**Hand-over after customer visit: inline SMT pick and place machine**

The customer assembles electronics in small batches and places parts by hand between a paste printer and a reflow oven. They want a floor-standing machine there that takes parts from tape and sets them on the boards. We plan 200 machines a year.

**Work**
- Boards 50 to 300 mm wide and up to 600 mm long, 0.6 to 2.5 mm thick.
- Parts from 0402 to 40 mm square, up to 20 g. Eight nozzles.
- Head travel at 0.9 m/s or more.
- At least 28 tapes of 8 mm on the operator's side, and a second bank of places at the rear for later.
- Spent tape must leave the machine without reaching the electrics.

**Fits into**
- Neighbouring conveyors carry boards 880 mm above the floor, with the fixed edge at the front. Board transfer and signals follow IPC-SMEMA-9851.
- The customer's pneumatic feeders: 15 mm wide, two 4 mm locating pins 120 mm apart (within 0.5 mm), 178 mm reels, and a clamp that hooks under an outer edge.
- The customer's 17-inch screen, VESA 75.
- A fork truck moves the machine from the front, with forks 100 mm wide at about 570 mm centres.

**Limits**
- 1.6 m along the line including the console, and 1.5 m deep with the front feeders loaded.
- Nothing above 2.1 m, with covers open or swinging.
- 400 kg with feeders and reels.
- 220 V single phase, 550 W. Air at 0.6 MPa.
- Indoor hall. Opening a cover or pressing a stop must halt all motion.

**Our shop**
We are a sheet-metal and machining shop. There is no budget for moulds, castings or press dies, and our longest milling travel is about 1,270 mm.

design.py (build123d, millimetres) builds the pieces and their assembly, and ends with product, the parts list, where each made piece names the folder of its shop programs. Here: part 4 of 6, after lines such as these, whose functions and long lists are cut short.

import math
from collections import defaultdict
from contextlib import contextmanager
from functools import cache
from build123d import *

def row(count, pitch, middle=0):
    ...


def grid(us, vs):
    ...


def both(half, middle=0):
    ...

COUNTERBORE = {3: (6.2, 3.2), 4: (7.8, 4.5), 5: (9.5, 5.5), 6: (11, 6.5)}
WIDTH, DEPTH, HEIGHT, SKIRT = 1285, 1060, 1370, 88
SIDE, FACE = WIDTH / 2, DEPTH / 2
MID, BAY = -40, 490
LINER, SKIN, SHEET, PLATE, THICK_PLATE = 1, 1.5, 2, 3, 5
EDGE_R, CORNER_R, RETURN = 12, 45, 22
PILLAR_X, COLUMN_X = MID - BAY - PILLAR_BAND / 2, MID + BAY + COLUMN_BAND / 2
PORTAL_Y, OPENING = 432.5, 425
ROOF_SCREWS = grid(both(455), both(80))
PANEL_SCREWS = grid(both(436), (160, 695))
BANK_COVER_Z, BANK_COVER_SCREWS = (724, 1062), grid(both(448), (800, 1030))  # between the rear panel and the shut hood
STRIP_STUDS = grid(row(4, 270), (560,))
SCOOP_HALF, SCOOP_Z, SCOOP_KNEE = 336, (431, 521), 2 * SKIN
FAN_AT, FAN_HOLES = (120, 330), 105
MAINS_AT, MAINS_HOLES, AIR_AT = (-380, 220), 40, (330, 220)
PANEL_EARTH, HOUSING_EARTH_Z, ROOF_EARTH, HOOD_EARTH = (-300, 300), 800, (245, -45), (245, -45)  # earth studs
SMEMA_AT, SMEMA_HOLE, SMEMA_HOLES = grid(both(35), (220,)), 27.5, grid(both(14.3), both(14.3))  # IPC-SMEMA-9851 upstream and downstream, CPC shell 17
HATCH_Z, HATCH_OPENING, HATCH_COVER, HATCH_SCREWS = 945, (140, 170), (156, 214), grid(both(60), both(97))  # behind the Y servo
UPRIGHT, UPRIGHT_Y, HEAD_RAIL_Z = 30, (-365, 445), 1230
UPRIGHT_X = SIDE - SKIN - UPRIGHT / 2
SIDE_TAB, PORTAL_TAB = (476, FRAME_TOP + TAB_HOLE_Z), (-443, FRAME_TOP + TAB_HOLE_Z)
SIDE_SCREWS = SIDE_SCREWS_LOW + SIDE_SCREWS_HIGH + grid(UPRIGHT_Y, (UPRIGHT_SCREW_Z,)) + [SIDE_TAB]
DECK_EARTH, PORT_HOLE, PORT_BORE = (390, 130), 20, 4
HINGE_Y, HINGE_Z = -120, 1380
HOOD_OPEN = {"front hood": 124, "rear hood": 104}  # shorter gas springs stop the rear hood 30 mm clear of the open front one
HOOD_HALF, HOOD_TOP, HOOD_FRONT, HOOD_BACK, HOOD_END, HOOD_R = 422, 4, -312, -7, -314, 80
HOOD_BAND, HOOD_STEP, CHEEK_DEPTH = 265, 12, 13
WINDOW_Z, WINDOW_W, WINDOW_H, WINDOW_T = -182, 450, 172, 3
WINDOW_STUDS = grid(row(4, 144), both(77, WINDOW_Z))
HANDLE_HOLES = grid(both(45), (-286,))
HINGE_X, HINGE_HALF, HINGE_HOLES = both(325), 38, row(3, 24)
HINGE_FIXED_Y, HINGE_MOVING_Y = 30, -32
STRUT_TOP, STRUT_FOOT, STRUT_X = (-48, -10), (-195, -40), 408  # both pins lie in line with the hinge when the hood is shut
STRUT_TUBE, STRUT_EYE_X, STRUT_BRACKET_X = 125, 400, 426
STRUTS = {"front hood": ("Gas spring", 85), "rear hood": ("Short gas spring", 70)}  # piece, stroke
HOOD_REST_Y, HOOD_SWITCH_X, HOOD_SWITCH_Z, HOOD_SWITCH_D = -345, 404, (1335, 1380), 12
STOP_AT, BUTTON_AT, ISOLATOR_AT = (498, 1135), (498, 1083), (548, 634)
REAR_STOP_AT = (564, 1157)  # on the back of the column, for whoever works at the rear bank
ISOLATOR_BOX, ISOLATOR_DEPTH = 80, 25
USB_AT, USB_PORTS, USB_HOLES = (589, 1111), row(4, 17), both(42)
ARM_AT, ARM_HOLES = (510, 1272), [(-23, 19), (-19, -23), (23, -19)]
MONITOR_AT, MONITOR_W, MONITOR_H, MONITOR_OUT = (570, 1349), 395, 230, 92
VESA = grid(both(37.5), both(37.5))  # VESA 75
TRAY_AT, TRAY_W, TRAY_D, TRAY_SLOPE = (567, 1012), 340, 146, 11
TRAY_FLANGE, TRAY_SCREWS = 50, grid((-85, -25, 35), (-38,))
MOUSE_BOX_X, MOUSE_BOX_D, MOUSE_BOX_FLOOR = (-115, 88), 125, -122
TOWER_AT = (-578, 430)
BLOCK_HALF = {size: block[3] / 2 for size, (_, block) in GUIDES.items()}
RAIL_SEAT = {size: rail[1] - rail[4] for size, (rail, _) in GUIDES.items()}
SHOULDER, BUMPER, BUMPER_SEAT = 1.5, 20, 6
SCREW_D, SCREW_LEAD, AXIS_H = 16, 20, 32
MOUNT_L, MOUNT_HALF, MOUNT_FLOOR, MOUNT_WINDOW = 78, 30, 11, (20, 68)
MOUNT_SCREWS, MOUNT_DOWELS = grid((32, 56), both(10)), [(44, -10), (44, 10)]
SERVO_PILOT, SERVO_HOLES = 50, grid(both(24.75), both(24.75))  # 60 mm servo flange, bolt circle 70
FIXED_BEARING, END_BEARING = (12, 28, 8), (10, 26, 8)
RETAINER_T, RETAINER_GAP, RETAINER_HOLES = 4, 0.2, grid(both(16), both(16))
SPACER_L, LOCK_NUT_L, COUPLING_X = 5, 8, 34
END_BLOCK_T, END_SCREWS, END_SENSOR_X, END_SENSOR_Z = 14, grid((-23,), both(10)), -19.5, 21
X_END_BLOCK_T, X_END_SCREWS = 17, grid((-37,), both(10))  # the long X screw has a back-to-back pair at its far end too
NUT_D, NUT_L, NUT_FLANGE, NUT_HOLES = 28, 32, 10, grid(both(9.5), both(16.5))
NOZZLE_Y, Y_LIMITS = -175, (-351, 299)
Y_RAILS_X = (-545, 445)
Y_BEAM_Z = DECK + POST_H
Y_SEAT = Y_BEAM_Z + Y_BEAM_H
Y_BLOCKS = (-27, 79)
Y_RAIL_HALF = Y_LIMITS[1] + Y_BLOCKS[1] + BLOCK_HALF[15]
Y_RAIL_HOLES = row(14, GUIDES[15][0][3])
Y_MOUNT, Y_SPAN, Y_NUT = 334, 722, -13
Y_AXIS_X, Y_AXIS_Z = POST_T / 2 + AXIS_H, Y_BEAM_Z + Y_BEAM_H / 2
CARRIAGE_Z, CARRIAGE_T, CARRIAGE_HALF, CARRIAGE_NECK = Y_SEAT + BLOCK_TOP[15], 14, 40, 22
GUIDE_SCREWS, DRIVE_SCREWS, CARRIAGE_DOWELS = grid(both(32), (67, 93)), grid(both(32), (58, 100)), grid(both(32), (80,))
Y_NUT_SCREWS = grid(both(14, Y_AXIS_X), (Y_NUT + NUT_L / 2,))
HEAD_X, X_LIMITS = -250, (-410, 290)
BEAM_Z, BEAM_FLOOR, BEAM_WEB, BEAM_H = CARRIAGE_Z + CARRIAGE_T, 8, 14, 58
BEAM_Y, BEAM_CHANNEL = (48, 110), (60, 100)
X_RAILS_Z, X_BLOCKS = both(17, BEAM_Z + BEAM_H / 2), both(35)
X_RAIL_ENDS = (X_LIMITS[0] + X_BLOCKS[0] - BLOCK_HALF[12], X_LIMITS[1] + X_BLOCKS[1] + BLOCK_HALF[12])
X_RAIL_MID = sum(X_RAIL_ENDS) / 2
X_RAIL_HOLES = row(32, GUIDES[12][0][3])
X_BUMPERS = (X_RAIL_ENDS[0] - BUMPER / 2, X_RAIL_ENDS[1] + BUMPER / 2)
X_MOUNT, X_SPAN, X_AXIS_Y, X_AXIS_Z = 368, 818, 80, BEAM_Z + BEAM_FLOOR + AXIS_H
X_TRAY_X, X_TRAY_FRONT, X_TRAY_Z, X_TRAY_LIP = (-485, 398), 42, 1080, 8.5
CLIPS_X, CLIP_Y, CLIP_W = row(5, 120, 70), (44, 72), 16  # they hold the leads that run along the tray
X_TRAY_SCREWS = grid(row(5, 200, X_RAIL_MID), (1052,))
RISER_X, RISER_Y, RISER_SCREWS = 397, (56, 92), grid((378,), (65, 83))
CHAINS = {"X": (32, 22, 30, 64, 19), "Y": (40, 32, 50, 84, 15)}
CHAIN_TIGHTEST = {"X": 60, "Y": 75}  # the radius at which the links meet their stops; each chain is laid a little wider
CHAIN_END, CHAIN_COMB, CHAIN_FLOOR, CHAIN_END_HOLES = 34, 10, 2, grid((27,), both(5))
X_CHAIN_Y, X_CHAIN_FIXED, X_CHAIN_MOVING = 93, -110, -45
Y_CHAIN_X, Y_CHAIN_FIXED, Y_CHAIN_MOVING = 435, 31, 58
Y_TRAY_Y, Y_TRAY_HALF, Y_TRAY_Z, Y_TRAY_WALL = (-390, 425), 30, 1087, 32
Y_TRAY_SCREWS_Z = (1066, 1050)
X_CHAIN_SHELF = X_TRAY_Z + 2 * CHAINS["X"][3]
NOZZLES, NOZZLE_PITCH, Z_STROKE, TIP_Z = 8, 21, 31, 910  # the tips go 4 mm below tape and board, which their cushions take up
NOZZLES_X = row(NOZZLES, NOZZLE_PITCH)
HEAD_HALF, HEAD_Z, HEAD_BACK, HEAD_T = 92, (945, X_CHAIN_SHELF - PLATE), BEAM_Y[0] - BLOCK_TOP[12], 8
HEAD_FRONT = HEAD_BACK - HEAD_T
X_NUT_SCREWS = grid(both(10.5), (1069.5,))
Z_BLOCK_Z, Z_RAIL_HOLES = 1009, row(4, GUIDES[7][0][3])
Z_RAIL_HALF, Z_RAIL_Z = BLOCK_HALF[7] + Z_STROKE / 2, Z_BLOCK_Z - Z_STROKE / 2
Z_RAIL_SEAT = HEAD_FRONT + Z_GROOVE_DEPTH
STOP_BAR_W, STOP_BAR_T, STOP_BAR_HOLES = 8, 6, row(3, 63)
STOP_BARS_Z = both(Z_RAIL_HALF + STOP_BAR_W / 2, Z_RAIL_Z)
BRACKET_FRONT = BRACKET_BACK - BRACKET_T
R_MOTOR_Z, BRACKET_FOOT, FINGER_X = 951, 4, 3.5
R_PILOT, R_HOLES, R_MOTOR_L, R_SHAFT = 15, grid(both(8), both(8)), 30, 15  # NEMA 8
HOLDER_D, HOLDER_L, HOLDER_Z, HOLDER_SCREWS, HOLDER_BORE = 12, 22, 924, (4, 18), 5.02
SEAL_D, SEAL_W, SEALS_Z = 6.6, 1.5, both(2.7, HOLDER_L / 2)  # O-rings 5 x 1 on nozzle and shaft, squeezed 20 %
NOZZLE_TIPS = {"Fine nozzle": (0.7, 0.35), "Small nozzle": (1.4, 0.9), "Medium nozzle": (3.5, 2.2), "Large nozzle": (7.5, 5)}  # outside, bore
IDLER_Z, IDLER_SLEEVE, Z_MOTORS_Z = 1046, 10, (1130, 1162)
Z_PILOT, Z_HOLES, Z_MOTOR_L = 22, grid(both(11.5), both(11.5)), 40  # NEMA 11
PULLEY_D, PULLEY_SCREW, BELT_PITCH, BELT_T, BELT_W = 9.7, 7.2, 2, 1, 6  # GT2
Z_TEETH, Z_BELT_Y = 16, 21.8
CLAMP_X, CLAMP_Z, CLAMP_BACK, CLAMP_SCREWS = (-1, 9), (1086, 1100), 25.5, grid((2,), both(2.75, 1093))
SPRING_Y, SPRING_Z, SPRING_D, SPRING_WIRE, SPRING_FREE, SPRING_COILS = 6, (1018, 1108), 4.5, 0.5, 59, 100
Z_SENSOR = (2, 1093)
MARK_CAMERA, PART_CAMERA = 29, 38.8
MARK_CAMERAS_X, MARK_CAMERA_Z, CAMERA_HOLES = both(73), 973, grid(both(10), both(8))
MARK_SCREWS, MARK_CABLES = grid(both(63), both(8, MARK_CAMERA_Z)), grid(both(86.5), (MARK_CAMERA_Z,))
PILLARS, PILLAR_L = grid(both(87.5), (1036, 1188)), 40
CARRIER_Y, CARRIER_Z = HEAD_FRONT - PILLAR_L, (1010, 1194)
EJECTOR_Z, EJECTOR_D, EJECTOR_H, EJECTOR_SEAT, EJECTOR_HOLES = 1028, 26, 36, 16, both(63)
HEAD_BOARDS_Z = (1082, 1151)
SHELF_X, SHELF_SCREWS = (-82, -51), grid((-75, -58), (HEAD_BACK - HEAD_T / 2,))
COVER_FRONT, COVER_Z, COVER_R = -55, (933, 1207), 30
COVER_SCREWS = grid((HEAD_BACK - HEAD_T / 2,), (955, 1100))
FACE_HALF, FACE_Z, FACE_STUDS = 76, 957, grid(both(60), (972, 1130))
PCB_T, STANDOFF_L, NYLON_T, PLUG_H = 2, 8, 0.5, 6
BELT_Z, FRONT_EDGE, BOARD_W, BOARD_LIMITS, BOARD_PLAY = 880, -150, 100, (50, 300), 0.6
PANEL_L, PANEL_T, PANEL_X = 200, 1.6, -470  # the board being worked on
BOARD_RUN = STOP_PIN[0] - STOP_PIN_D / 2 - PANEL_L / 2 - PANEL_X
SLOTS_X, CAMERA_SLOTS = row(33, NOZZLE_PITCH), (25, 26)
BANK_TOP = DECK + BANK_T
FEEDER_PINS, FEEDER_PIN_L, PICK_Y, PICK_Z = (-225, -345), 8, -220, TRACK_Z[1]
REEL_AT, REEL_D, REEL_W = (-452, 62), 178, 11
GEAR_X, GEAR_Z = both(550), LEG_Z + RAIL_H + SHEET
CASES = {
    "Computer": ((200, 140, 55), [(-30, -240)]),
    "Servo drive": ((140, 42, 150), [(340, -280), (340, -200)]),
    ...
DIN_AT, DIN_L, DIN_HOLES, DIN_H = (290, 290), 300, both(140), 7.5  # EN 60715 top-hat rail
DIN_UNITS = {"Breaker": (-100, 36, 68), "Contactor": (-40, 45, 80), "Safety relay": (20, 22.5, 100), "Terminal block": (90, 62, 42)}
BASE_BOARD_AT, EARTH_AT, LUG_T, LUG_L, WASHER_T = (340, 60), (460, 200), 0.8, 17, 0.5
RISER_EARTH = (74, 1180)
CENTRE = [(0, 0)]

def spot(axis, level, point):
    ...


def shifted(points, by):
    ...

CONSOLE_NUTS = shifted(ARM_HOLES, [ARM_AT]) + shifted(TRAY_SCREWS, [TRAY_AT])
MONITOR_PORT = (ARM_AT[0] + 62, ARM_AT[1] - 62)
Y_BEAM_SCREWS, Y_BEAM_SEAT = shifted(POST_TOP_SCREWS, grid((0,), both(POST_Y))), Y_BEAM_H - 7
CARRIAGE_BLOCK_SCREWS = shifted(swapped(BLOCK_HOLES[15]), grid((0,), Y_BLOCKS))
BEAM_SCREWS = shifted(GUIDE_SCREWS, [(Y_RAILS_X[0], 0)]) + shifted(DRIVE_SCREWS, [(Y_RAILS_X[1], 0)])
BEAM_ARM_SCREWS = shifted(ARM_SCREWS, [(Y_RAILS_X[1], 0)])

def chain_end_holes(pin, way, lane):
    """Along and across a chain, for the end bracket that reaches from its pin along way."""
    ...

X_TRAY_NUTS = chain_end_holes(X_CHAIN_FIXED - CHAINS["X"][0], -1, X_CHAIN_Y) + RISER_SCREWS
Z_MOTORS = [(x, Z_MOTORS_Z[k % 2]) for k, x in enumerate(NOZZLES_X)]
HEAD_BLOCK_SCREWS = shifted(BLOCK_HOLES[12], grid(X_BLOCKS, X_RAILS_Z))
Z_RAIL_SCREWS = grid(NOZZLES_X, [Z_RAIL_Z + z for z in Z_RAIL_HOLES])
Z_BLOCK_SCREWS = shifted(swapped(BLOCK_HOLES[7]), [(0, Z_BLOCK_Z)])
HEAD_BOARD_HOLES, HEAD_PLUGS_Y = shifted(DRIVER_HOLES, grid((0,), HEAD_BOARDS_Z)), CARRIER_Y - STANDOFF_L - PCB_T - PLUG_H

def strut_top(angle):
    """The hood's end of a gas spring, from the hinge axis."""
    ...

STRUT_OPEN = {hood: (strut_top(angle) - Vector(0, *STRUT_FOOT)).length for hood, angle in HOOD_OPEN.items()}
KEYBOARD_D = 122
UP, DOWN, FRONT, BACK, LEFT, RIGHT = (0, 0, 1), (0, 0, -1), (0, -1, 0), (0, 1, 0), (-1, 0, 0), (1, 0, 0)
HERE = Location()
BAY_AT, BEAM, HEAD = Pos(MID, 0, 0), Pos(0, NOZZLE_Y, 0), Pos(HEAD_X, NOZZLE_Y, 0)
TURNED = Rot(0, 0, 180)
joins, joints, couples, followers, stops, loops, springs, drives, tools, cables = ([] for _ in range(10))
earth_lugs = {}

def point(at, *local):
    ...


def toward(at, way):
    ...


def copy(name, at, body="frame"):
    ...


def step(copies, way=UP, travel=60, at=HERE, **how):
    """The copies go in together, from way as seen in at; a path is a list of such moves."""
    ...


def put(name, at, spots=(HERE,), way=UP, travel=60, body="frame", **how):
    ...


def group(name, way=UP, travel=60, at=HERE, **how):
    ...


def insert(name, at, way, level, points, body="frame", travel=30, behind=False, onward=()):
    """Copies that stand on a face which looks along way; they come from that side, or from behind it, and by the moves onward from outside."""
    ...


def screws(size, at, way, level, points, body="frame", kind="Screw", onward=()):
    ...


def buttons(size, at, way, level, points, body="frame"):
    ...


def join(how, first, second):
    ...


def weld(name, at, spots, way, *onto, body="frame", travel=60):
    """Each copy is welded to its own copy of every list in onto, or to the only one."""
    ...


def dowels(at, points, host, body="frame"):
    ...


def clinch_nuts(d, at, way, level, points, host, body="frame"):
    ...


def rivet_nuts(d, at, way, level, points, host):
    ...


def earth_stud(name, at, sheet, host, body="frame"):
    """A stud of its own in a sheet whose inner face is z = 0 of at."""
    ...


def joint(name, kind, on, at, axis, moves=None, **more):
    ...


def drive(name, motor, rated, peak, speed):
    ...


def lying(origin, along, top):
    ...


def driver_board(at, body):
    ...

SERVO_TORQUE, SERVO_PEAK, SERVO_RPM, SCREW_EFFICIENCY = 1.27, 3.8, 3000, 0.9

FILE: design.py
def build_screw_drive(axis, at, span, nut_x, fixed, moving, base):
    """Servo, coupling, ball screw and both supports of X or Y; the nut's bracket belongs to the moving body."""
    turning, along, width = f"{axis} screw", Rot(0, 90, 0), FIXED_BEARING[2]
    end = at * Pos(-span, 0, 0)

    def bearing_pair(shoulder, way, order):
        for x in order:
            seat = shoulder * Pos(x, 0, 0) * along
            step([copy("Thrust bearing outer", seat, fixed), copy("Thrust bearing inner", seat, turning)], way, 35, shoulder)

    def lock_nut(shoulder):
        put("Bearing spacer", shoulder, [Pos(2 * width, 0, 0) * along], RIGHT, 80, turning)
        put("Lock nut", shoulder, [Pos(2 * width + SPACER_L, 0, 0) * along], RIGHT, 80, turning)

    dowels(at * Pos(0, 0, -AXIS_H), MOUNT_DOWELS, base, fixed)
    with group(f"{axis} motor mount", UP, 40, at):
        mount = put("Motor mount", at, body=fixed)
        bearing_pair(at, LEFT, (width, 0))
        put("Bearing retainer", at, way=LEFT, body=fixed)
        screws("M4x10", at, "-x", -RETAINER_T, RETAINER_HOLES, fixed)
    screws("M5x18", at, "+z", MOUNT_FLOOR - AXIS_H, MOUNT_SCREWS, fixed)
    with group(f"{axis} ball screw", at=at, path=[(-55, 0, 0), (0, 0, 70)]):
        pair = step([copy(f"{axis} ball screw", at, turning), copy(f"{axis} ball nut", at * Pos(nut_x, 0, 0), moving)])
        if axis == "X":
            bearing_pair(end * TURNED, RIGHT, (0, width))
            lock_nut(end * TURNED)
            support, wall, foot_screws, slide_on = "X end block", X_END_BLOCK_T, X_END_SCREWS, 35
        else:
            # The end bearing is pressed on by its inner ring, with the bare screw's other end on the anvil
            journal = end * Pos(-END_BEARING[2], 0, 0) * along
            rings = step([copy("End bearing outer", journal, fixed), copy("End bearing inner", journal, turning)], LEFT, 20, at)
            join("press", rings[1:], pair[:1])
            support, wall, foot_screws, slide_on = "End block", END_BLOCK_T, END_SCREWS, 12
        put(f"{axis} nut bracket", at * Pos(nut_x, 0, 0), way=RIGHT, travel=60 - nut_x, body=moving)
        screws("M4x16", at, "-x", nut_x - NUT_FLANGE, NUT_HOLES, moving)
    lock_nut(at)
    coupling = put("Coupling", at * Pos(COUPLING_X, 0, 0), way=RIGHT, body=turning)
    servo = step([copy("Servo", at * Pos(MOUNT_L, 0, 0), fixed), copy("Servo shaft", at * Pos(MOUNT_L, 0, 0), turning)], RIGHT, 40, at)
    screws("M5x16", at, "+x", MOUNT_L + 7, SERVO_HOLES, fixed)
    join("clamp", coupling, [pair[0], servo[1]])
    put(support, end, body=fixed, path=[(-slide_on, 0, 0), (0, 0, 70)])
    screws("M5x18", end, "+z", MOUNT_FLOOR - AXIS_H, foot_screws, fixed)
    put("Home sensor", end, [Pos(END_SENSOR_X, 0, END_SENSOR_Z) * along], LEFT, 25, fixed)
    insert("Sensor nut", end, "-x", -wall, [(0, END_SENSOR_Z)], fixed, 10)
    joint(turning, "hinge", fixed, at, RIGHT)
    couples.append({"follows": turning, "drive": axis.lower(), "ratio": -360 / SCREW_LEAD, "between": pair, "unit": True})
    thrust = 2000 * math.pi * SCREW_EFFICIENCY / SCREW_LEAD
    drive(axis.lower(), servo, round(SERVO_TORQUE * thrust), round(SERVO_PEAK * thrust), SERVO_RPM * SCREW_LEAD / 60)


Y_DRIVE = lying((Y_RAILS_X[1] + Y_AXIS_X, Y_MOUNT, Y_AXIS_Z), BACK, RIGHT)
X_DRIVE = BEAM * Pos(X_MOUNT, X_AXIS_Y, X_AXIS_Z)


def build_y_axis():
    for x, name in zip(Y_RAILS_X, ("Y guide beam", "Y drive beam")):
        seat = Pos(x, 0, Y_SEAT)
        with group(name, travel=100):
            beam = put(name, Pos(x, 0, Y_BEAM_Z))
            if x > 0:
                build_screw_drive("Y", Y_DRIVE, Y_SPAN, NOZZLE_Y + Y_NUT - Y_MOUNT, "frame", "beam", beam)
        screws("M6x40", Pos(x, 0, Y_BEAM_Z), "+z", Y_BEAM_SEAT, Y_BEAM_SCREWS)
        put("Y rail", seat * Rot(0, 0, 90))
        screws("M4x16", seat, "+z", RAIL_SEAT[15], grid((0,), Y_RAIL_HOLES))
        blocks = put("Block 15", seat, [Pos(0, NOZZLE_Y + y, 0) * Rot(0, 0, 90) for y in Y_BLOCKS], FRONT, 350, "beam")
        ends = grid((0,), both(Y_RAIL_HALF + BUMPER / 2))
        bumpers = put("Y bumper", seat, [Pos(*p) * Rot(0, 0, 90) for p in ends])
        screws("M5x16", seat, "+z", BUMPER_SEAT, ends)
    joint("y", "slide", "frame", seat * BEAM, BACK, "beam", range=[y - NOZZLE_Y for y in Y_LIMITS])
    stops.extend({"joint": "y", "at": y - NOZZLE_Y, "between": list(pair)} for y, *pair in zip(Y_LIMITS, blocks, bumpers))
    for x, name in zip(Y_RAILS_X, ("Guide carriage", "Drive carriage")):
        at = BEAM * Pos(x, 0, CARRIAGE_Z)
        plate = put(name, at, body="beam")
        screws("M4x14", at, "+z", CARRIAGE_T - COUNTERBORE[4][1], CARRIAGE_BLOCK_SCREWS, "beam")
        dowels(at * Pos(0, 0, CARRIAGE_T), CARRIAGE_DOWELS, plate, "beam")
    screws("M5x25", at, "+z", CARRIAGE_T, Y_NUT_SCREWS, "beam")


def build_x_axis():
    beam = put("X beam", BEAM * Pos(0, 0, BEAM_Z), body="beam", travel=80)
    for size, points in (("M5x20", BEAM_SCREWS), ("M5x25", BEAM_ARM_SCREWS)):
        screws(size, BEAM, "-z", CARRIAGE_Z, points, "beam", onward=[(0, 70, 0), (0, 0, 300)])
    put("X rail", BEAM, [lying((X_RAIL_MID, BEAM_Y[0], z), RIGHT, FRONT) for z in X_RAILS_Z], FRONT, body="beam")
    screws("M3x10", BEAM, "-y", BEAM_Y[0] - RAIL_SEAT[12], grid([X_RAIL_MID + x for x in X_RAIL_HOLES], X_RAILS_Z), "beam")
    blocks = []
    for x in X_BLOCKS[::-1]:
        run_out = (X_RAIL_ENDS[0] - BLOCK_HALF[12] - 2 - HEAD_X - x, 0, 0)
        blocks[:0] = put("Block 12", HEAD, [lying((x, BEAM_Y[0], z), RIGHT, FRONT) for z in X_RAILS_Z], body="head", path=[run_out, (0, -30, 20)])[:1]
    ends = grid(X_BUMPERS, (BEAM_Z + BEAM_H / 2,))
    bumpers = put("X bumper", BEAM, [lying((x, BEAM_Y[0], z), RIGHT, FRONT) for x, z in ends], FRONT, 30, "beam")
    screws("M5x16", BEAM, "-y", BEAM_Y[0] - BUMPER_SEAT, ends, "beam")
    joint("x", "slide", "beam", HEAD * Pos(0, BEAM_Y[0], X_RAILS_Z[0]), RIGHT, "head", range=[x - HEAD_X for x in X_LIMITS])
    stops.extend({"joint": "x", "at": x - HEAD_X, "between": list(pair)} for x, *pair in zip(X_LIMITS, blocks, bumpers))
    build_screw_drive("X", X_DRIVE, X_SPAN, HEAD_X - NUT_L / 2 - X_MOUNT, "beam", "head", beam)
    with group("X chain tray"):
        tray = put("X chain tray", BEAM * Pos(0, 0, X_TRAY_Z), body="beam")
        clinch_nuts(3, BEAM, "-z", X_TRAY_Z - SHEET, X_TRAY_NUTS, tray, "beam")
        join("glue", put("Cable clip", BEAM, [Pos(x, 0, X_TRAY_Z) for x in CLIPS_X], body="beam"), tray)
    buttons("M4x8", BEAM, "+y", BEAM_Y[1] + SHEET, X_TRAY_SCREWS, "beam")


def build_nozzle_unit(n, x, motor_z):
    """The lift and the turn of one nozzle."""
    at, z, r = HEAD * Pos(x, 0, 0), f"z{n}", f"r{n}"
    wheel, idle = f"belt pulley of nozzle lift {n}", f"idler of nozzle lift {n}"
    flange = at * Pos(0, HEAD_BACK, motor_z) * Rot(-90, 0, 0)
    motor = step([copy("Z motor", flange, "head"), copy("Z motor shaft", flange, wheel)], BACK, 40)
    screws("M2.5x12", at, "-y", HEAD_FRONT, shifted(Z_HOLES, [(0, motor_z)]), "head")
    (pulley,) = put("Z pulley", at, [Pos(0, Z_BELT_Y, motor_z) * Rot(90, 0, 0)], FRONT, 30, wheel)
    screws("M3x4", at, "+z", motor_z + 6.5, [(0, Z_BELT_Y - PULLEY_SCREW)], wheel, "Set screw")
    idler, _ = step([copy("Idler", at * Pos(0, Z_BELT_Y, IDLER_Z) * Rot(90, 0, 0), idle), copy("Idler sleeve", at * Pos(0, HEAD_FRONT, IDLER_Z) * Rot(90, 0, 0), "head")], FRONT, 30)
    buttons("M3x16", at, "-y", HEAD_FRONT - IDLER_SLEEVE, [(0, IDLER_Z)], "head")
    (loop,) = put("Short Z belt" if motor_z == Z_MOTORS_Z[0] else "Long Z belt", at * Pos(0, Z_BELT_Y, 0), body="head", in_place="wound")
    insert("Upper spring post", at, "-y", HEAD_FRONT, [(0, SPRING_Z[1])], "head")
    with group(f"nozzle unit {n}", FRONT):
        put("Z bracket", at, body=z)
        foot = at * Pos(0, 0, R_MOTOR_Z)
        spindle = step([copy("R motor", foot, z), copy("R motor shaft", foot, r), copy("Air swivel", foot * Pos(0, 0, R_MOTOR_L), z)], travel=20)
        screws("M2x6", foot, "-z", -BRACKET_FOOT, R_HOLES, z)
        with group(f"nozzle holder {n}", DOWN, 30):
            put("Nozzle holder", at * Pos(0, 0, HOLDER_Z), body=r)
            put("O-ring", at, [Pos(0, 0, HOLDER_Z + seal) for seal in SEALS_Z], body=r, in_place="opened")  # folded and pushed into their grooves
        screws("M3x4", at, "-y", -6.5, [(0, HOLDER_Z + HOLDER_SCREWS[1])], r, "Set screw")
        (nozzle,) = put(list(NOZZLE_TIPS)[(n - 1) // 2], at * Pos(0, 0, TIP_Z), way=DOWN, travel=30, body=r)
        insert("Ball plunger", at, "-y", -7.6, [(0, HOLDER_Z + HOLDER_SCREWS[0])], r)
        (clamp,) = put("Belt clamp", at, way=BACK, travel=30, body=z)
        screws("M2x10", at, "-y", BRACKET_FRONT, CLAMP_SCREWS, z)
        insert("Lower spring post", at, "-y", BRACKET_FRONT, [(0, SPRING_Z[0])], z)
    screws("M2x10", at, "-y", BRACKET_FRONT, Z_BLOCK_SCREWS, z)
    (spring,) = put("Return spring", at * Pos(0, SPRING_Y, SPRING_Z[0] + 1), body="head", path=[(0, 0, 0.01), (0, -30, 0)])
    springs.append({"copy": spring, "from": [z, point(at, 0, SPRING_Y, SPRING_Z[0] + 1)], "to": ["head", point(at, 0, SPRING_Y, SPRING_Z[1] - 1)]})
    joint(z, "slide", "head", at * Pos(0, Z_RAIL_SEAT, Z_BLOCK_Z), UP, range=[-Z_STROKE, 0])
    joint(r, "hinge", z, foot, UP, range=[-180, 180])
    joint(wheel, "hinge", "head", at * Pos(0, Z_BELT_Y, motor_z), FRONT)
    joint(idle, "hinge", "head", at * Pos(0, Z_BELT_Y, IDLER_Z), FRONT)
    couples.append({"follows": wheel, "drive": z, "ratio": 360 / (Z_TEETH * BELT_PITCH), "between": [pulley, clamp], "belt": loop})
    couples.append({"follows": idle, "drive": wheel, "between": [idler, pulley], "belt": loop})
    drive(z, motor, 9.5, 11.7, 400)
    drive(r, spindle, 0.016, 0.02, 1800)
    tools.append({"on": nozzle, "at": point(at, 0, 0, TIP_Z), "payload_kg": 0.02})  # each holder takes any nozzle, and only the large one holds 20 g


def build_head():
    put("Head plate", HEAD, way=FRONT, body="head")
    buttons("M3x8", HEAD, "-y", HEAD_FRONT + COUNTERBORE[3][1], HEAD_BLOCK_SCREWS, "head")
    screws("M4x12", HEAD, "-y", HEAD_FRONT + COUNTERBORE[4][1], X_NUT_SCREWS, "head")
    put("Mark camera", HEAD, [Pos(x, HEAD_BACK + MARK_CAMERA / 2, MARK_CAMERA_Z) for x in MARK_CAMERAS_X], BACK, 100, "head")
    screws("M3x8", HEAD, "-y", HEAD_FRONT + COUNTERBORE[3][1], MARK_SCREWS, "head")
    put("Z rail", HEAD, [lying((x, Z_RAIL_SEAT, Z_RAIL_Z), UP, FRONT) for x in NOZZLES_X], FRONT, 30, "head")
    screws("M2x8", HEAD, "-y", Z_RAIL_SEAT - RAIL_SEAT[7], Z_RAIL_SCREWS, "head")
    sliders = [copy("Block 7", HEAD * lying((x, Z_RAIL_SEAT, Z_BLOCK_Z), UP, FRONT), f"z{n}") for n, x in enumerate(NOZZLES_X, 1)]
    step(sliders, UP, 220)
    for name, level in (("Z home sensor", CLAMP_BACK + 0.5), ("Sensor nut", HEAD_BACK)):
        insert(name, HEAD, "+y", level, shifted([Z_SENSOR], grid(NOZZLES_X, (0,))), "head")
    bars = put("Z stop bar", HEAD, [Pos(0, HEAD_FRONT, z) for z in STOP_BARS_Z], FRONT, 30, "head")
    screws("M3x12", HEAD, "-y", HEAD_FRONT - STOP_BAR_T, grid(STOP_BAR_HOLES, STOP_BARS_Z), "head")
    for n, ((x, z), slider) in enumerate(zip(Z_MOTORS, sliders), 1):
        build_nozzle_unit(n, x, z)
        stops.extend({"joint": f"z{n}", "at": end, "between": [slider, bar]} for end, bar in zip((-Z_STROKE, 0), bars))
    insert("Spacer pillar", HEAD, "-y", HEAD_FRONT, PILLARS, "head")
    with group("board carrier", FRONT):
        carrier = put("Board carrier", HEAD, body="head")
        join("press", insert("Standoff", HEAD, "-y", CARRIER_Y, HEAD_BOARD_HOLES, "head", behind=True), carrier)
        clinch_nuts(3, HEAD, "+y", CARRIER_Y, grid(EJECTOR_HOLES, (EJECTOR_Z,)), carrier, "head")
        for z, turn in zip(HEAD_BOARDS_Z, (HERE, TURNED)):
            driver_board(HEAD * Pos(0, CARRIER_Y - STANDOFF_L, z) * Rot(90, 0, 0) * turn, "head")
        put("Ejector block", HEAD * Pos(0, CARRIER_Y - SHEET, EJECTOR_Z), way=FRONT, body="head")
        screws("M3x20", HEAD, "-y", CARRIER_Y - SHEET - EJECTOR_SEAT, grid(EJECTOR_HOLES, (EJECTOR_Z,)), "head")
    screws("M3x8", HEAD, "-y", CARRIER_Y - SHEET, PILLARS, "head")
    put("Chain shelf", HEAD * Pos(0, 0, HEAD_Z[1]), body="head")
    buttons("M3x8", HEAD, "+z", X_CHAIN_SHELF, SHELF_SCREWS, "head")
    with group("head cover", FRONT, 110):
        face = put("Head face", HEAD, body="head")
        join("press", insert("Stud M3x8", HEAD, "+y", COVER_FRONT - SKIN, FACE_STUDS, "head", behind=True), face)
        put("Head cover", HEAD, way=BACK, body="head", travel=90)
        insert("Nut M3", HEAD, "+y", COVER_FRONT + SKIN, FACE_STUDS, "head")
    for way, x in (("-x", -HEAD_HALF - SKIN), ("+x", HEAD_HALF + SKIN)):
        buttons("M3x6", HEAD, way, x, COVER_SCREWS, "head")


def solve(rising, low, high):
    for _ in range(45):
        middle = (low + high) / 2
        low, high = (middle, high) if rising(middle) < 0 else (low, middle)
    return low


def chain_pins(name, reach):
    """The pins of a drag chain whose moving end lies reach ahead of its fixed one: a lower run, a half circle, an upper run."""
    pitch, _, _, radius, count = CHAINS[name]

    def on_track(s, run):
        angle = min(max(s - run, 0) / radius, math.pi)
        return (min(s, run) + radius * math.sin(angle) - max(s - run - math.pi * radius, 0), radius * (1 - math.cos(angle)))

    def walk(run):
        pins, s = [(0, 0)], 0
        for _ in range(count):
            s = solve(lambda t: math.dist(on_track(t, run), pins[-1]) - pitch, s, s + 1.1 * pitch)
            pins.append(on_track(s, run))
        return pins

    return walk(solve(lambda run: walk(run)[-1][0] - reach, 0, count * pitch))


def chain_headings(pins):
    return [math.degrees(math.atan2(max(b[1] - a[1], 0), b[0] - a[0])) for a, b in zip(pins, pins[1:])]


def chain_bends(name, reach):
    headings = chain_headings(chain_pins(name, reach))
    return [b - a for a, b in zip([0, *headings], headings)]


CHAIN_AT = {
    "X": BEAM * Pos(X_CHAIN_FIXED, X_CHAIN_Y, X_TRAY_Z + CHAINS["X"][1] / 2),
    "Y": Pos(Y_CHAIN_X, Y_CHAIN_FIXED, Y_TRAY_Z + CHAINS["Y"][1] / 2) * Rot(0, 0, -90),
}
CHAIN_REACH = {"X": HEAD_X + X_CHAIN_MOVING - X_CHAIN_FIXED, "Y": Y_CHAIN_FIXED - NOZZLE_Y - Y_CHAIN_MOVING}
chain_links = {}


def build_chain(name, fixed, moving):
    at, (pitch, height, _, radius, _) = CHAIN_AT[name], CHAINS[name]
    pins, seat = chain_pins(name, CHAIN_REACH[name]), CHAIN_FLOOR - height / 2
    limit = math.degrees(2 * math.asin(pitch / 2 / CHAIN_TIGHTEST[name]))
    put(f"{name} chain fixed end", at * Pos(-pitch, 0, 0), body=fixed)
    buttons("M3x6", at, "+z", seat, chain_end_holes(-pitch, -1, 0), fixed)
    put(f"{name} chain link", at * Pos(-pitch, 0, 0), body=fixed, in_place="opened")
    chain_links[name], on = [], fixed
    for k, ((x, z), heading, bend) in enumerate(zip(pins, chain_headings(pins), chain_bends(name, CHAIN_REACH[name])), 1):
        body, link = f"{name} link {k}", at * Pos(x, 0, z) * Rot(0, -heading, 0)
        put(f"{name} chain link", link, body=body, in_place="opened")
        joint(body, "hinge", on, link, FRONT, range=[round(-bend - 2 * (k > 1), 2), round(limit - bend, 2)], limp=True)  # the first lies on the tray
        chain_links[name].append((body, link))
        on = body
    end = at * Pos(pins[-1][0], 0, 2 * radius)
    put(f"{name} chain moving end", end * Rot(0, 180, 0), body=moving, in_place="opened")
    buttons("M3x6", end, "+z", seat, chain_end_holes(0, -1, 0), moving)
    loops.append({"between": [on, moving], "at": point(end), "axis": toward(at, BACK)})


def build_chains():
    put("Y chain tray", Pos(0, 0, Y_TRAY_Z), path=[(-3, 0, 0), (0, 0, 260)])
    screws("M4x16", HERE, "-x", UPRIGHT_X - UPRIGHT / 2 - THICK_PLATE, grid([-y for y in UPRIGHT_Y], Y_TRAY_SCREWS_Z))
    with group("chain riser"):
        riser = put("Chain riser", BEAM * Pos(0, 0, X_TRAY_Z), body="beam")
        earth_stud("beam", BEAM * lying((RISER_X, *RISER_EARTH), DOWN, RIGHT), PLATE, riser, "beam")
    buttons("M3x8", BEAM, "+z", X_TRAY_Z + PLATE, RISER_SCREWS, "beam")
    build_chain("X", "beam", "head")
    build_chain("Y", "frame", "beam")


def panel_device(name, at, ring=None, thick=0, behind="Contact block"):
    """A 22 mm device in a sheet whose outer face is z = 0 of at."""
    if ring:
        put(ring, at, travel=40)
    put(name, at * Pos(0, 0, thick), travel=40)
    put(behind, at * Pos(0, 0, -SKIN) * Rot(180, 0, 0), travel=30)


def build_housing(at, bands, rests, portals):
    """The welded shell of the pillar or of the column, seen as the left one."""
    wall, bay = at * Pos(-SIDE, 0, 0), BAY_AT * at
    panel = put("Side panel", wall)
    corner = lambda y, along: lying((RETURN, y, HEIGHT - CORNER_R), along, LEFT)
    weld("Corner cap", wall, [corner(CORNER_R - FACE, FRONT), corner(FACE - CORNER_R, UP)], UP, panel)
    strips = []
    for (name, x, turn), portal, end in zip(bands, ("Left portal", "Right portal"), (HERE, TURNED)):
        strips += weld(name, Pos(x, 0, 0) * turn, [HERE], FRONT, panel, *[[s] for s in strips])
        cheek = weld("Pillar cheek", bay, [Pos(-BAY - SKIN / 2, 0, 0) * end], RIGHT, strips[-1:])
        frame = weld(portal, bay * end, [HERE], FRONT, cheek, strips[-1:])
        portals.append((frame, bay * end, -1 if end is HERE else 1))
        outward = bay * TURNED
        y = 1 if end is HERE else -1
        weld("Strut bracket", outward, [Pos(STRUT_BRACKET_X, -y * (HINGE_Y + STRUT_FOOT[0]), HINGE_Z + STRUT_FOOT[1])], DOWN, frame)
        rests.append((weld("Hood rest", outward, [Pos(OPENING, -y * HOOD_REST_Y, HEIGHT - SHEET)], DOWN, frame), outward * Pos(HOOD_HALF - 2.5, -y * HOOD_REST_Y, HEIGHT - SHEET)))
    return strips


def build_lower_panel(name, at):
    panel, knee = put(name, at), SCOOP_KNEE / math.sqrt(2)
    scoop = weld("Scoop", at, [Pos(0, knee, SCOOP_Z[0] - knee) * Rot(45, 0, 0)], BACK, panel)
    weld("Scoop lid", at, [Pos(0, 0, SCOOP_Z[1])], BACK, scoop, panel, travel=120)
    earth_stud(name.lower(), at * lying(spot("y", 0, PANEL_EARTH), RIGHT, BACK), SKIN, panel)

def build_cabinet():
    face = lambda p, depth=0: Pos(p[0], depth - FACE, p[1]) * Rot(90, 0, 0)
    rests, portals, hood_pads, hatch = [], [], [], Pos(COLUMN_X, FACE, HATCH_Z)
    with group("pillar", travel=1400):
        band = build_housing(HERE, [("Pillar band", PILLAR_X, HERE), ("Tower band", PILLAR_X, TURNED)], rests, portals)[1:]
        earth_stud("pillar", lying((PILLAR_X, FACE - SKIN, HOUSING_EARTH_Z), LEFT, FRONT), SKIN, band)
        tower = Pos(*TOWER_AT, HEIGHT)
        step([copy(name, tower) for name in ("Signal tower", "Signal lamps", "Signal tower cap")])
        put("Panel nut", tower * Pos(0, 0, -SKIN) * Rot(180, 0, 0), travel=30)
    with group("column", travel=1400):
        back, console = ([strip] for strip in build_housing(TURNED, [("Column band", COLUMN_X, TURNED), ("Console band", COLUMN_X, HERE)], rests, portals))
        weld("Isolator box", Pos(ISOLATOR_AT[0], SKIN - FACE, ISOLATOR_AT[1]), [HERE], BACK, console)
        clinch_nuts(4, HERE, "+y", SKIN - FACE, CONSOLE_NUTS, console)
        clinch_nuts(4, hatch, "-y", -SKIN, HATCH_SCREWS, back)
        earth_stud("column", lying((COLUMN_X, SKIN - FACE, HOUSING_EARTH_Z), RIGHT, BACK), SKIN, console)
        join("snap", insert("Console grommet", HERE, "-y", SKIN - FACE, [MONITOR_PORT]), console)
        for y in both(HOOD_REST_Y):
            switch = BAY_AT * Pos(HOOD_SWITCH_X, y, 0)
            put("Hood switch", switch)
            insert("Switch nut", switch, "-z", HEIGHT - SHEET - PLATE, CENTRE, travel=40)
            insert("Switch nut", switch, "+z", HEIGHT - SHEET, CENTRE)
        panel_device("Isolator", face(ISOLATOR_AT, ISOLATOR_DEPTH), "Isolator plate", 2)
        panel_device("Stop button", face(STOP_AT), "Stop ring", 1)
        panel_device("Stop button", Pos(REAR_STOP_AT[0], FACE, REAR_STOP_AT[1]) * Rot(-90, 0, 0), "Stop ring", 1)
        panel_device("Power button", face(BUTTON_AT))
        put("USB hub", Pos(USB_AT[0], SKIN - FACE, USB_AT[1]), way=BACK, travel=30)
        buttons("M3x6", HERE, "-y", -FACE, shifted(grid((0,), USB_HOLES), [USB_AT]))
    put("Service hatch", hatch, way=BACK)
    buttons("M4x6", hatch, "+y", SKIN, HATCH_SCREWS)
    for side in (HERE, TURNED):
        buttons("M4x12", side, "-x", -SIDE, SIDE_SCREWS)
    for portal, at, side in portals:
        rivet_nuts(4, at, "-y", -PORTAL_Y, [p for p in PANEL_SCREWS + BANK_COVER_SCREWS if p[0] * side > 0], portal)
        rivet_nuts(4, at, "+z", HEIGHT, [p for p in ROOF_SCREWS if p[0] * side > 0 > p[1]], portal)
        buttons("M4x12", at, "-y", -PORTAL_Y, [(-side * PORTAL_TAB[0], PORTAL_TAB[1])])
    for rest, seat in rests:
        hood_pads += put("Hood pad", seat * Rot(180, 0, 0), way=DOWN)
        join("glue", hood_pads[-1:], rest)
    roof = BAY_AT * Pos(0, 0, HEIGHT)
    with group("roof"):
        plate = put("Roof", roof)
        for side, turn in (("front", HERE), ("rear", TURNED)):
            earth_stud(f"{side} hood roof", roof * turn * Pos(*ROOF_EARTH) * Rot(180, 0, 0), SHEET, plate)
    buttons("M4x12", roof, "+z", SHEET, ROOF_SCREWS)
    front, rear = (BAY_AT * turn * Pos(0, -PORTAL_Y, 0) for turn in (HERE, TURNED))
    with group("front panel", FRONT, 120):
        build_lower_panel("Front panel", front)
        with group("cross strip", FRONT):
            strip = put("Cross strip", front * Pos(0, -SKIN, 0))
            join("press", insert("Stud M3x8", front, "+y", -2 * SKIN, STRIP_STUDS, behind=True), strip)
        insert("Nut M3", front, "+y", 0, STRIP_STUDS)
    with group("rear panel", BACK, 120):
        build_lower_panel("Rear panel", rear)
        fan_screws, inlet_screws = shifted(grid(both(FAN_HOLES / 2), both(FAN_HOLES / 2)), [FAN_AT]), shifted(grid(both(MAINS_HOLES / 2), (0,)), [MAINS_AT])
        put("Fan", rear * Pos(FAN_AT[0], 0, FAN_AT[1]), way=BACK)
        buttons("M4x30", rear, "-y", -SKIN, fan_screws)
        insert("Nut M4", rear, "+y", 25, fan_screws)
        put("Mains inlet", rear * Pos(MAINS_AT[0], -SKIN, MAINS_AT[1]), way=FRONT)
        buttons("M3x8", rear, "-y", -SKIN - 3, inlet_screws)
        insert("Nut M3", rear, "+y", 0, inlet_screws)
        panel_device("Air inlet", rear * Pos(AIR_AT[0], -SKIN, AIR_AT[1]) * Rot(90, 0, 0), behind="Panel nut")
        put("SMEMA socket", rear, [Pos(x, -SKIN, z) for x, z in SMEMA_AT], FRONT)
        buttons("M3x8", rear, "-y", -SKIN - 2.5, shifted(SMEMA_HOLES, SMEMA_AT))
        insert("Nut M3", rear, "+y", 0, shifted(SMEMA_HOLES, SMEMA_AT))
    for panel in (front, rear):
        buttons("M4x12", panel, "-y", -SKIN, PANEL_SCREWS)
    put("Bank cover", rear, way=FRONT)
    buttons("M4x12", rear, "-y", -SKIN, BANK_COVER_SCREWS)
    build_hood("front hood", HERE, HOOD_OPEN["front hood"], hood_pads[0])
    build_hood("rear hood", TURNED, 0, hood_pads[2])


def build_hood(name, turn, angle, pad):
    hinge = BAY_AT * turn * Pos(0, HINGE_Y, HINGE_Z)
    at, skin = hinge * Rot(-angle, 0, 0), HOOD_FRONT + HOOD_STEP
    with group(name, UP, 120):
        middle = put("Hood middle", at, body=name)
        cheeks, skins = [], []
        for side, piece, way in ((-1, "Hood left", LEFT), (1, "Hood right", RIGHT)):
            rib = weld("Hood rib", at, [Pos(side * (HOOD_BAND - SKIN / 2), 0, 0)], way, middle, body=name)
            skins += weld(piece, at, [HERE], way, rib, body=name)
            cheeks += weld("Hood cheek", at, [Pos(side * (HOOD_HALF - THICK_PLATE / 2), 0, 0)], way, skins[-1:], body=name)
            join("press", insert("Stud M4x10", at, "-z", HOOD_TOP, shifted(grid(HINGE_HOLES, (HINGE_MOVING_Y,)), [(side * HINGE_X[1], 0)]), name, behind=True), skins[-1:])
        weld("Hood lip", at, [HERE], DOWN, middle, skins[:1], skins[1:], body=name)
        join("press", insert("Stud M3x8", at, "+y", skin, WINDOW_STUDS, name, behind=True), middle)
        put("Window", at * Pos(0, skin + SKIN, WINDOW_Z), way=BACK, travel=30, body=name)
        insert("Washer M3", at, "+y", skin + SKIN + WINDOW_T, WINDOW_STUDS, name)
        insert("Nut M3", at, "+y", skin + SKIN + WINDOW_T + WASHER_T, WINDOW_STUDS, name)
        earth_stud(name, at * Pos(*HOOD_EARTH, HOOD_TOP - HOOD_STEP - SKIN) * Rot(0, 180, 0), SKIN, middle, name)
        put("Handle", at * Pos(0, skin, HANDLE_HOLES[0][1]), way=FRONT, body=name)
        buttons("M6x12", at, "+y", skin + SKIN, HANDLE_HOLES, name)
        for x in HINGE_X:
            step([copy("Hinge hood leaf", at * Pos(x, 0, 0), name), copy("Hinge roof leaf", hinge * Pos(x, 0, 0))], at=at, path=[(0, 0, -10), (0, 60, 0)])
        insert("Nut M4", at, "-z", HOOD_TOP - SKIN - 4, shifted(grid(HINGE_HOLES, (HINGE_MOVING_Y,)), grid(HINGE_X, (0,))), name)
    onward = [] if angle else [(0, 0, -45), (0, 900, 0)]  # the screws and springs of the shut hood come in by the open one
    screws("M4x6", hinge, "-z", HEIGHT - HINGE_Z, shifted(grid(HINGE_HOLES, (HINGE_FIXED_Y,)), grid(HINGE_X, (0,))), onward=onward or [(0, 0, -45), (0, -900, 0)])
    top, foot, (strut, stroke) = strut_top(angle), Vector(0, *STRUT_FOOT), STRUTS[name]
    for side, word, way in ((-1, "left", "+x"), (1, "right", "-x")):
        barrel, rod, lane = f"{name} {word} strut", f"{name} {word} strut rod", Vector(side * STRUT_X, 0, 0)
        upper, lower = (hinge * lying(end + lane, (side, 0, 0), foot - top) for end in (top, foot))
        pair = step([copy(strut, upper, barrel), copy(f"{strut} rod", lower, rod)], at=hinge, path=[(-side * 40, 0, 0), *onward])
        insert("Hood pin", hinge, way, side * (HOOD_HALF - THICK_PLATE), [(top.Y, top.Z)], name, 40, onward=onward)
        insert("Frame pin", hinge, way, side * STRUT_BRACKET_X, [STRUT_FOOT], travel=40, onward=onward)
        joint(barrel, "hinge", name, upper, RIGHT)
        joint(rod, "slide", barrel, lower, UP, range=[round(length - (foot - top).length, 2) for length in (STRUT_OPEN[name] - stroke, STRUT_OPEN[name])])
        loops.append({"between": [rod, "frame"], "at": point(lower), "axis": toward(hinge, RIGHT)})
    # The springs have no lever on the shut hood. From 30 degrees on they carry it and raise it, damped; let go lower, it falls back with 3 J at most
    joint(name, "hinge", "frame", hinge, LEFT, range=[-angle, HOOD_OPEN[name] - angle], holds_by=pair)
    stops.append({"joint": name, "at": -angle, "between": [cheeks[0], pad]})
    stops.append({"joint": name, "at": HOOD_OPEN[name] - angle, "between": pair})


def build_console():
    arm = Pos(ARM_AT[0], -FACE, ARM_AT[1])
    put("Monitor arm", arm, way=FRONT)
    screws("M4x10", arm, "-y", -5, ARM_HOLES)
    monitor = Pos(MONITOR_AT[0], -FACE - MONITOR_OUT, MONITOR_AT[1])
    put("Monitor", monitor, way=FRONT)
    screws("M4x10", monitor, "+y", 3, VESA)
    at = Pos(TRAY_AT[0], -FACE, TRAY_AT[1])
    with group("keyboard tray", FRONT):
        tray = put("Keyboard tray", at)
        box = weld("Mouse box", at, [HERE], DOWN, tray)
    buttons("M4x6", at, "-y", -SHEET, TRAY_SCREWS)
    slope = TRAY_D / math.cos(math.radians(TRAY_SLOPE))
    join("rests", put("Keyboard", at * Rot(TRAY_SLOPE, 0, 0) * Pos(0, KEYBOARD_D / 2 + 3 * SHEET - slope, 0)), tray)
    join("rests", put("Mouse", at * Pos(-50, -88, MOUSE_BOX_FLOOR + SHEET), way=FRONT, travel=100), box)


def load_machine():
    for k, x in enumerate(SLOTS_X):
        if k not in CAMERA_SLOTS:
            at = BAY_AT * Pos(x, FEEDER_PINS[0], BANK_TOP)
            feeder, _ = step([copy("Feeder", at), copy("Feeder handle", at)], path=[(0, 0, 10), (0, -260, 0)])
            put("Feeder latch", at, path=[(0, -80, 0), (0, 0, -100), (0, -400, 0)])
            join("clamp", [feeder], ["Feeder bank-1"])
            join("rests", put("Reel", at, [Pos(0, *REEL_AT) * Rot(47 * k, 0, 0)], RIGHT, 16), [feeder])
    at = Pos(PANEL_X, FRONT_EDGE + (BOARD_W + BOARD_PLAY) / 2, BELT_Z)
    put("Work board", at, way=LEFT, travel=320, body="board")
    joint("board", "slide", "frame", at, RIGHT, range=[0, BOARD_RUN], lifts_off=True)


# ---------------------------------------------------------------- Cables and air tubes

BLACK, GREY, ORANGE, VIOLET, YELLOW, EARTH, AIR = "black rubber", "grey plastic", "orange plastic", "#6a4a9c plastic", "yellow plastic", "green plastic", "blue plastic"


def bent(d, corners, at=HERE, body="frame"):
    """Points and directions along straight runs, joined by bends of four diameters where they fit."""
    ends = [Vector(c) for c in corners]
    ways = [(b - a).normalized() for a, b in zip(ends, ends[1:])]
    room = [(b - a).length * (0.98 if k in (0, len(ways) - 1) else 0.49) for k, (a, b) in enumerate(zip(ends, ends[1:]))]
    through = [(ends[0], ways[0])]
    for k, corner in enumerate(ends[1:-1]):
        lead = min(4 * d * max(math.tan(math.radians(ways[k].get_angle(ways[k + 1])) / 2), 0.5), room[k], room[k + 1])
        through += [(corner - ways[k] * lead, ways[k]), (corner + ways[k + 1] * lead, ways[k + 1])]
    return [[body, point(at, *p), toward(at, tuple(w))] for p, w in [*through, (ends[-1], ways[-1])]]


def cable(d, corners, finish=BLACK, at=HERE, body="frame", then=()):
    cables.append({"d": d, "finish": finish, "through": bent(d, corners, at, body) + list(then)})


def in_chain(name, lane, level=0):
    return [[body, point(link, CHAINS[name][0] / 2, lane, level), toward(link, RIGHT)] for body, link in chain_links[name]]


def terminal(name, dx=0, dy=0, k=0):
    """A terminal on top of a unit of the gear plate."""
    if name in DIN_UNITS:
        x, _, height = DIN_UNITS[name]
        return (DIN_AT[0] + x + dx, DIN_AT[1] + dy, GEAR_Z + DIN_H + height - (18 if abs(dy) > 22 else 0))
    if name == "Driver board":
        return (BASE_BOARD_AT[0] + dx, BASE_BOARD_AT[1] + dy, GEAR_Z + STANDOFF_L - SHEET + PCB_T + PLUG_H)
    (_, _, height), where = CASES[name]
    return (where[k][0] + dx, where[k][1] + dy, GEAR_Z + height)


def rising(start, z, to):
    """From a terminal up to the height z and across to stand over or under the point to."""
    return [start, (*start[:2], z), (*to[:2], z)]


def into_lug(name):
    return [point(earth_lugs[name], 0, out, 0) for out in (32, 0)]


def earth_way(k):
    return terminal("Terminal block", row(9, 6.5)[k], 8)


def wire_earth():
    """From the earth ways of the terminal block to panels, housings, roof, deck and drives, and from the roof to each hood."""
    ways = {
        "front panel": [(-300, -330, 226)],
        "rear panel": [(260, 385, 268)],
        "column": [(530, -300, 420), (485, -512, 420), (485, -512, 700)],
        "pillar": [(-539, 330, 236), (-539, 490, 236), (PILLAR_X, 500, 720)],
        "front hood roof": [(462, -300, 428), (462, -490, 428), (462, -490, 1300), (476, -300, 1322), (476, -70, 1322), (260, -70, 1340)],
        "deck": [(DECK_EARTH[0] + 14, 30, 440), (DECK_EARTH[0] + 14, 30, 720)],
    }
    for k, (name, way) in enumerate(ways.items()):
        cable(3, [*rising(earth_way(k), max(way[0][2], 310), way[0]), *way[1:], *into_lug(name)], EARTH)
    for k in range(2):
        end = terminal("Servo drive", -62, -10, k)
        cable(3, [*rising(earth_way(6 + k), 352, end), end], EARTH)
    front, rear = (into_lug(f"{side} hood roof") for side in ("front", "rear"))
    cable(3, [*front[::-1], (MID, 0, 1350), *rear], EARTH)
    for name, turn in (("front hood", HERE), ("rear hood", TURNED)):
        hinge, x = BAY_AT * turn * Pos(0, HINGE_Y, HINGE_Z), HOOD_EARTH[0]
        under = [point(hinge, x, *p) for p in ((28, -46), (-18, -46), (-18, -24))]
        cable(3, [*into_lug(f"{name} roof")[::-1], *under], EARTH, then=bent(3, [(0, 10, 1), (0, 0, 0)], earth_lugs[name], name))
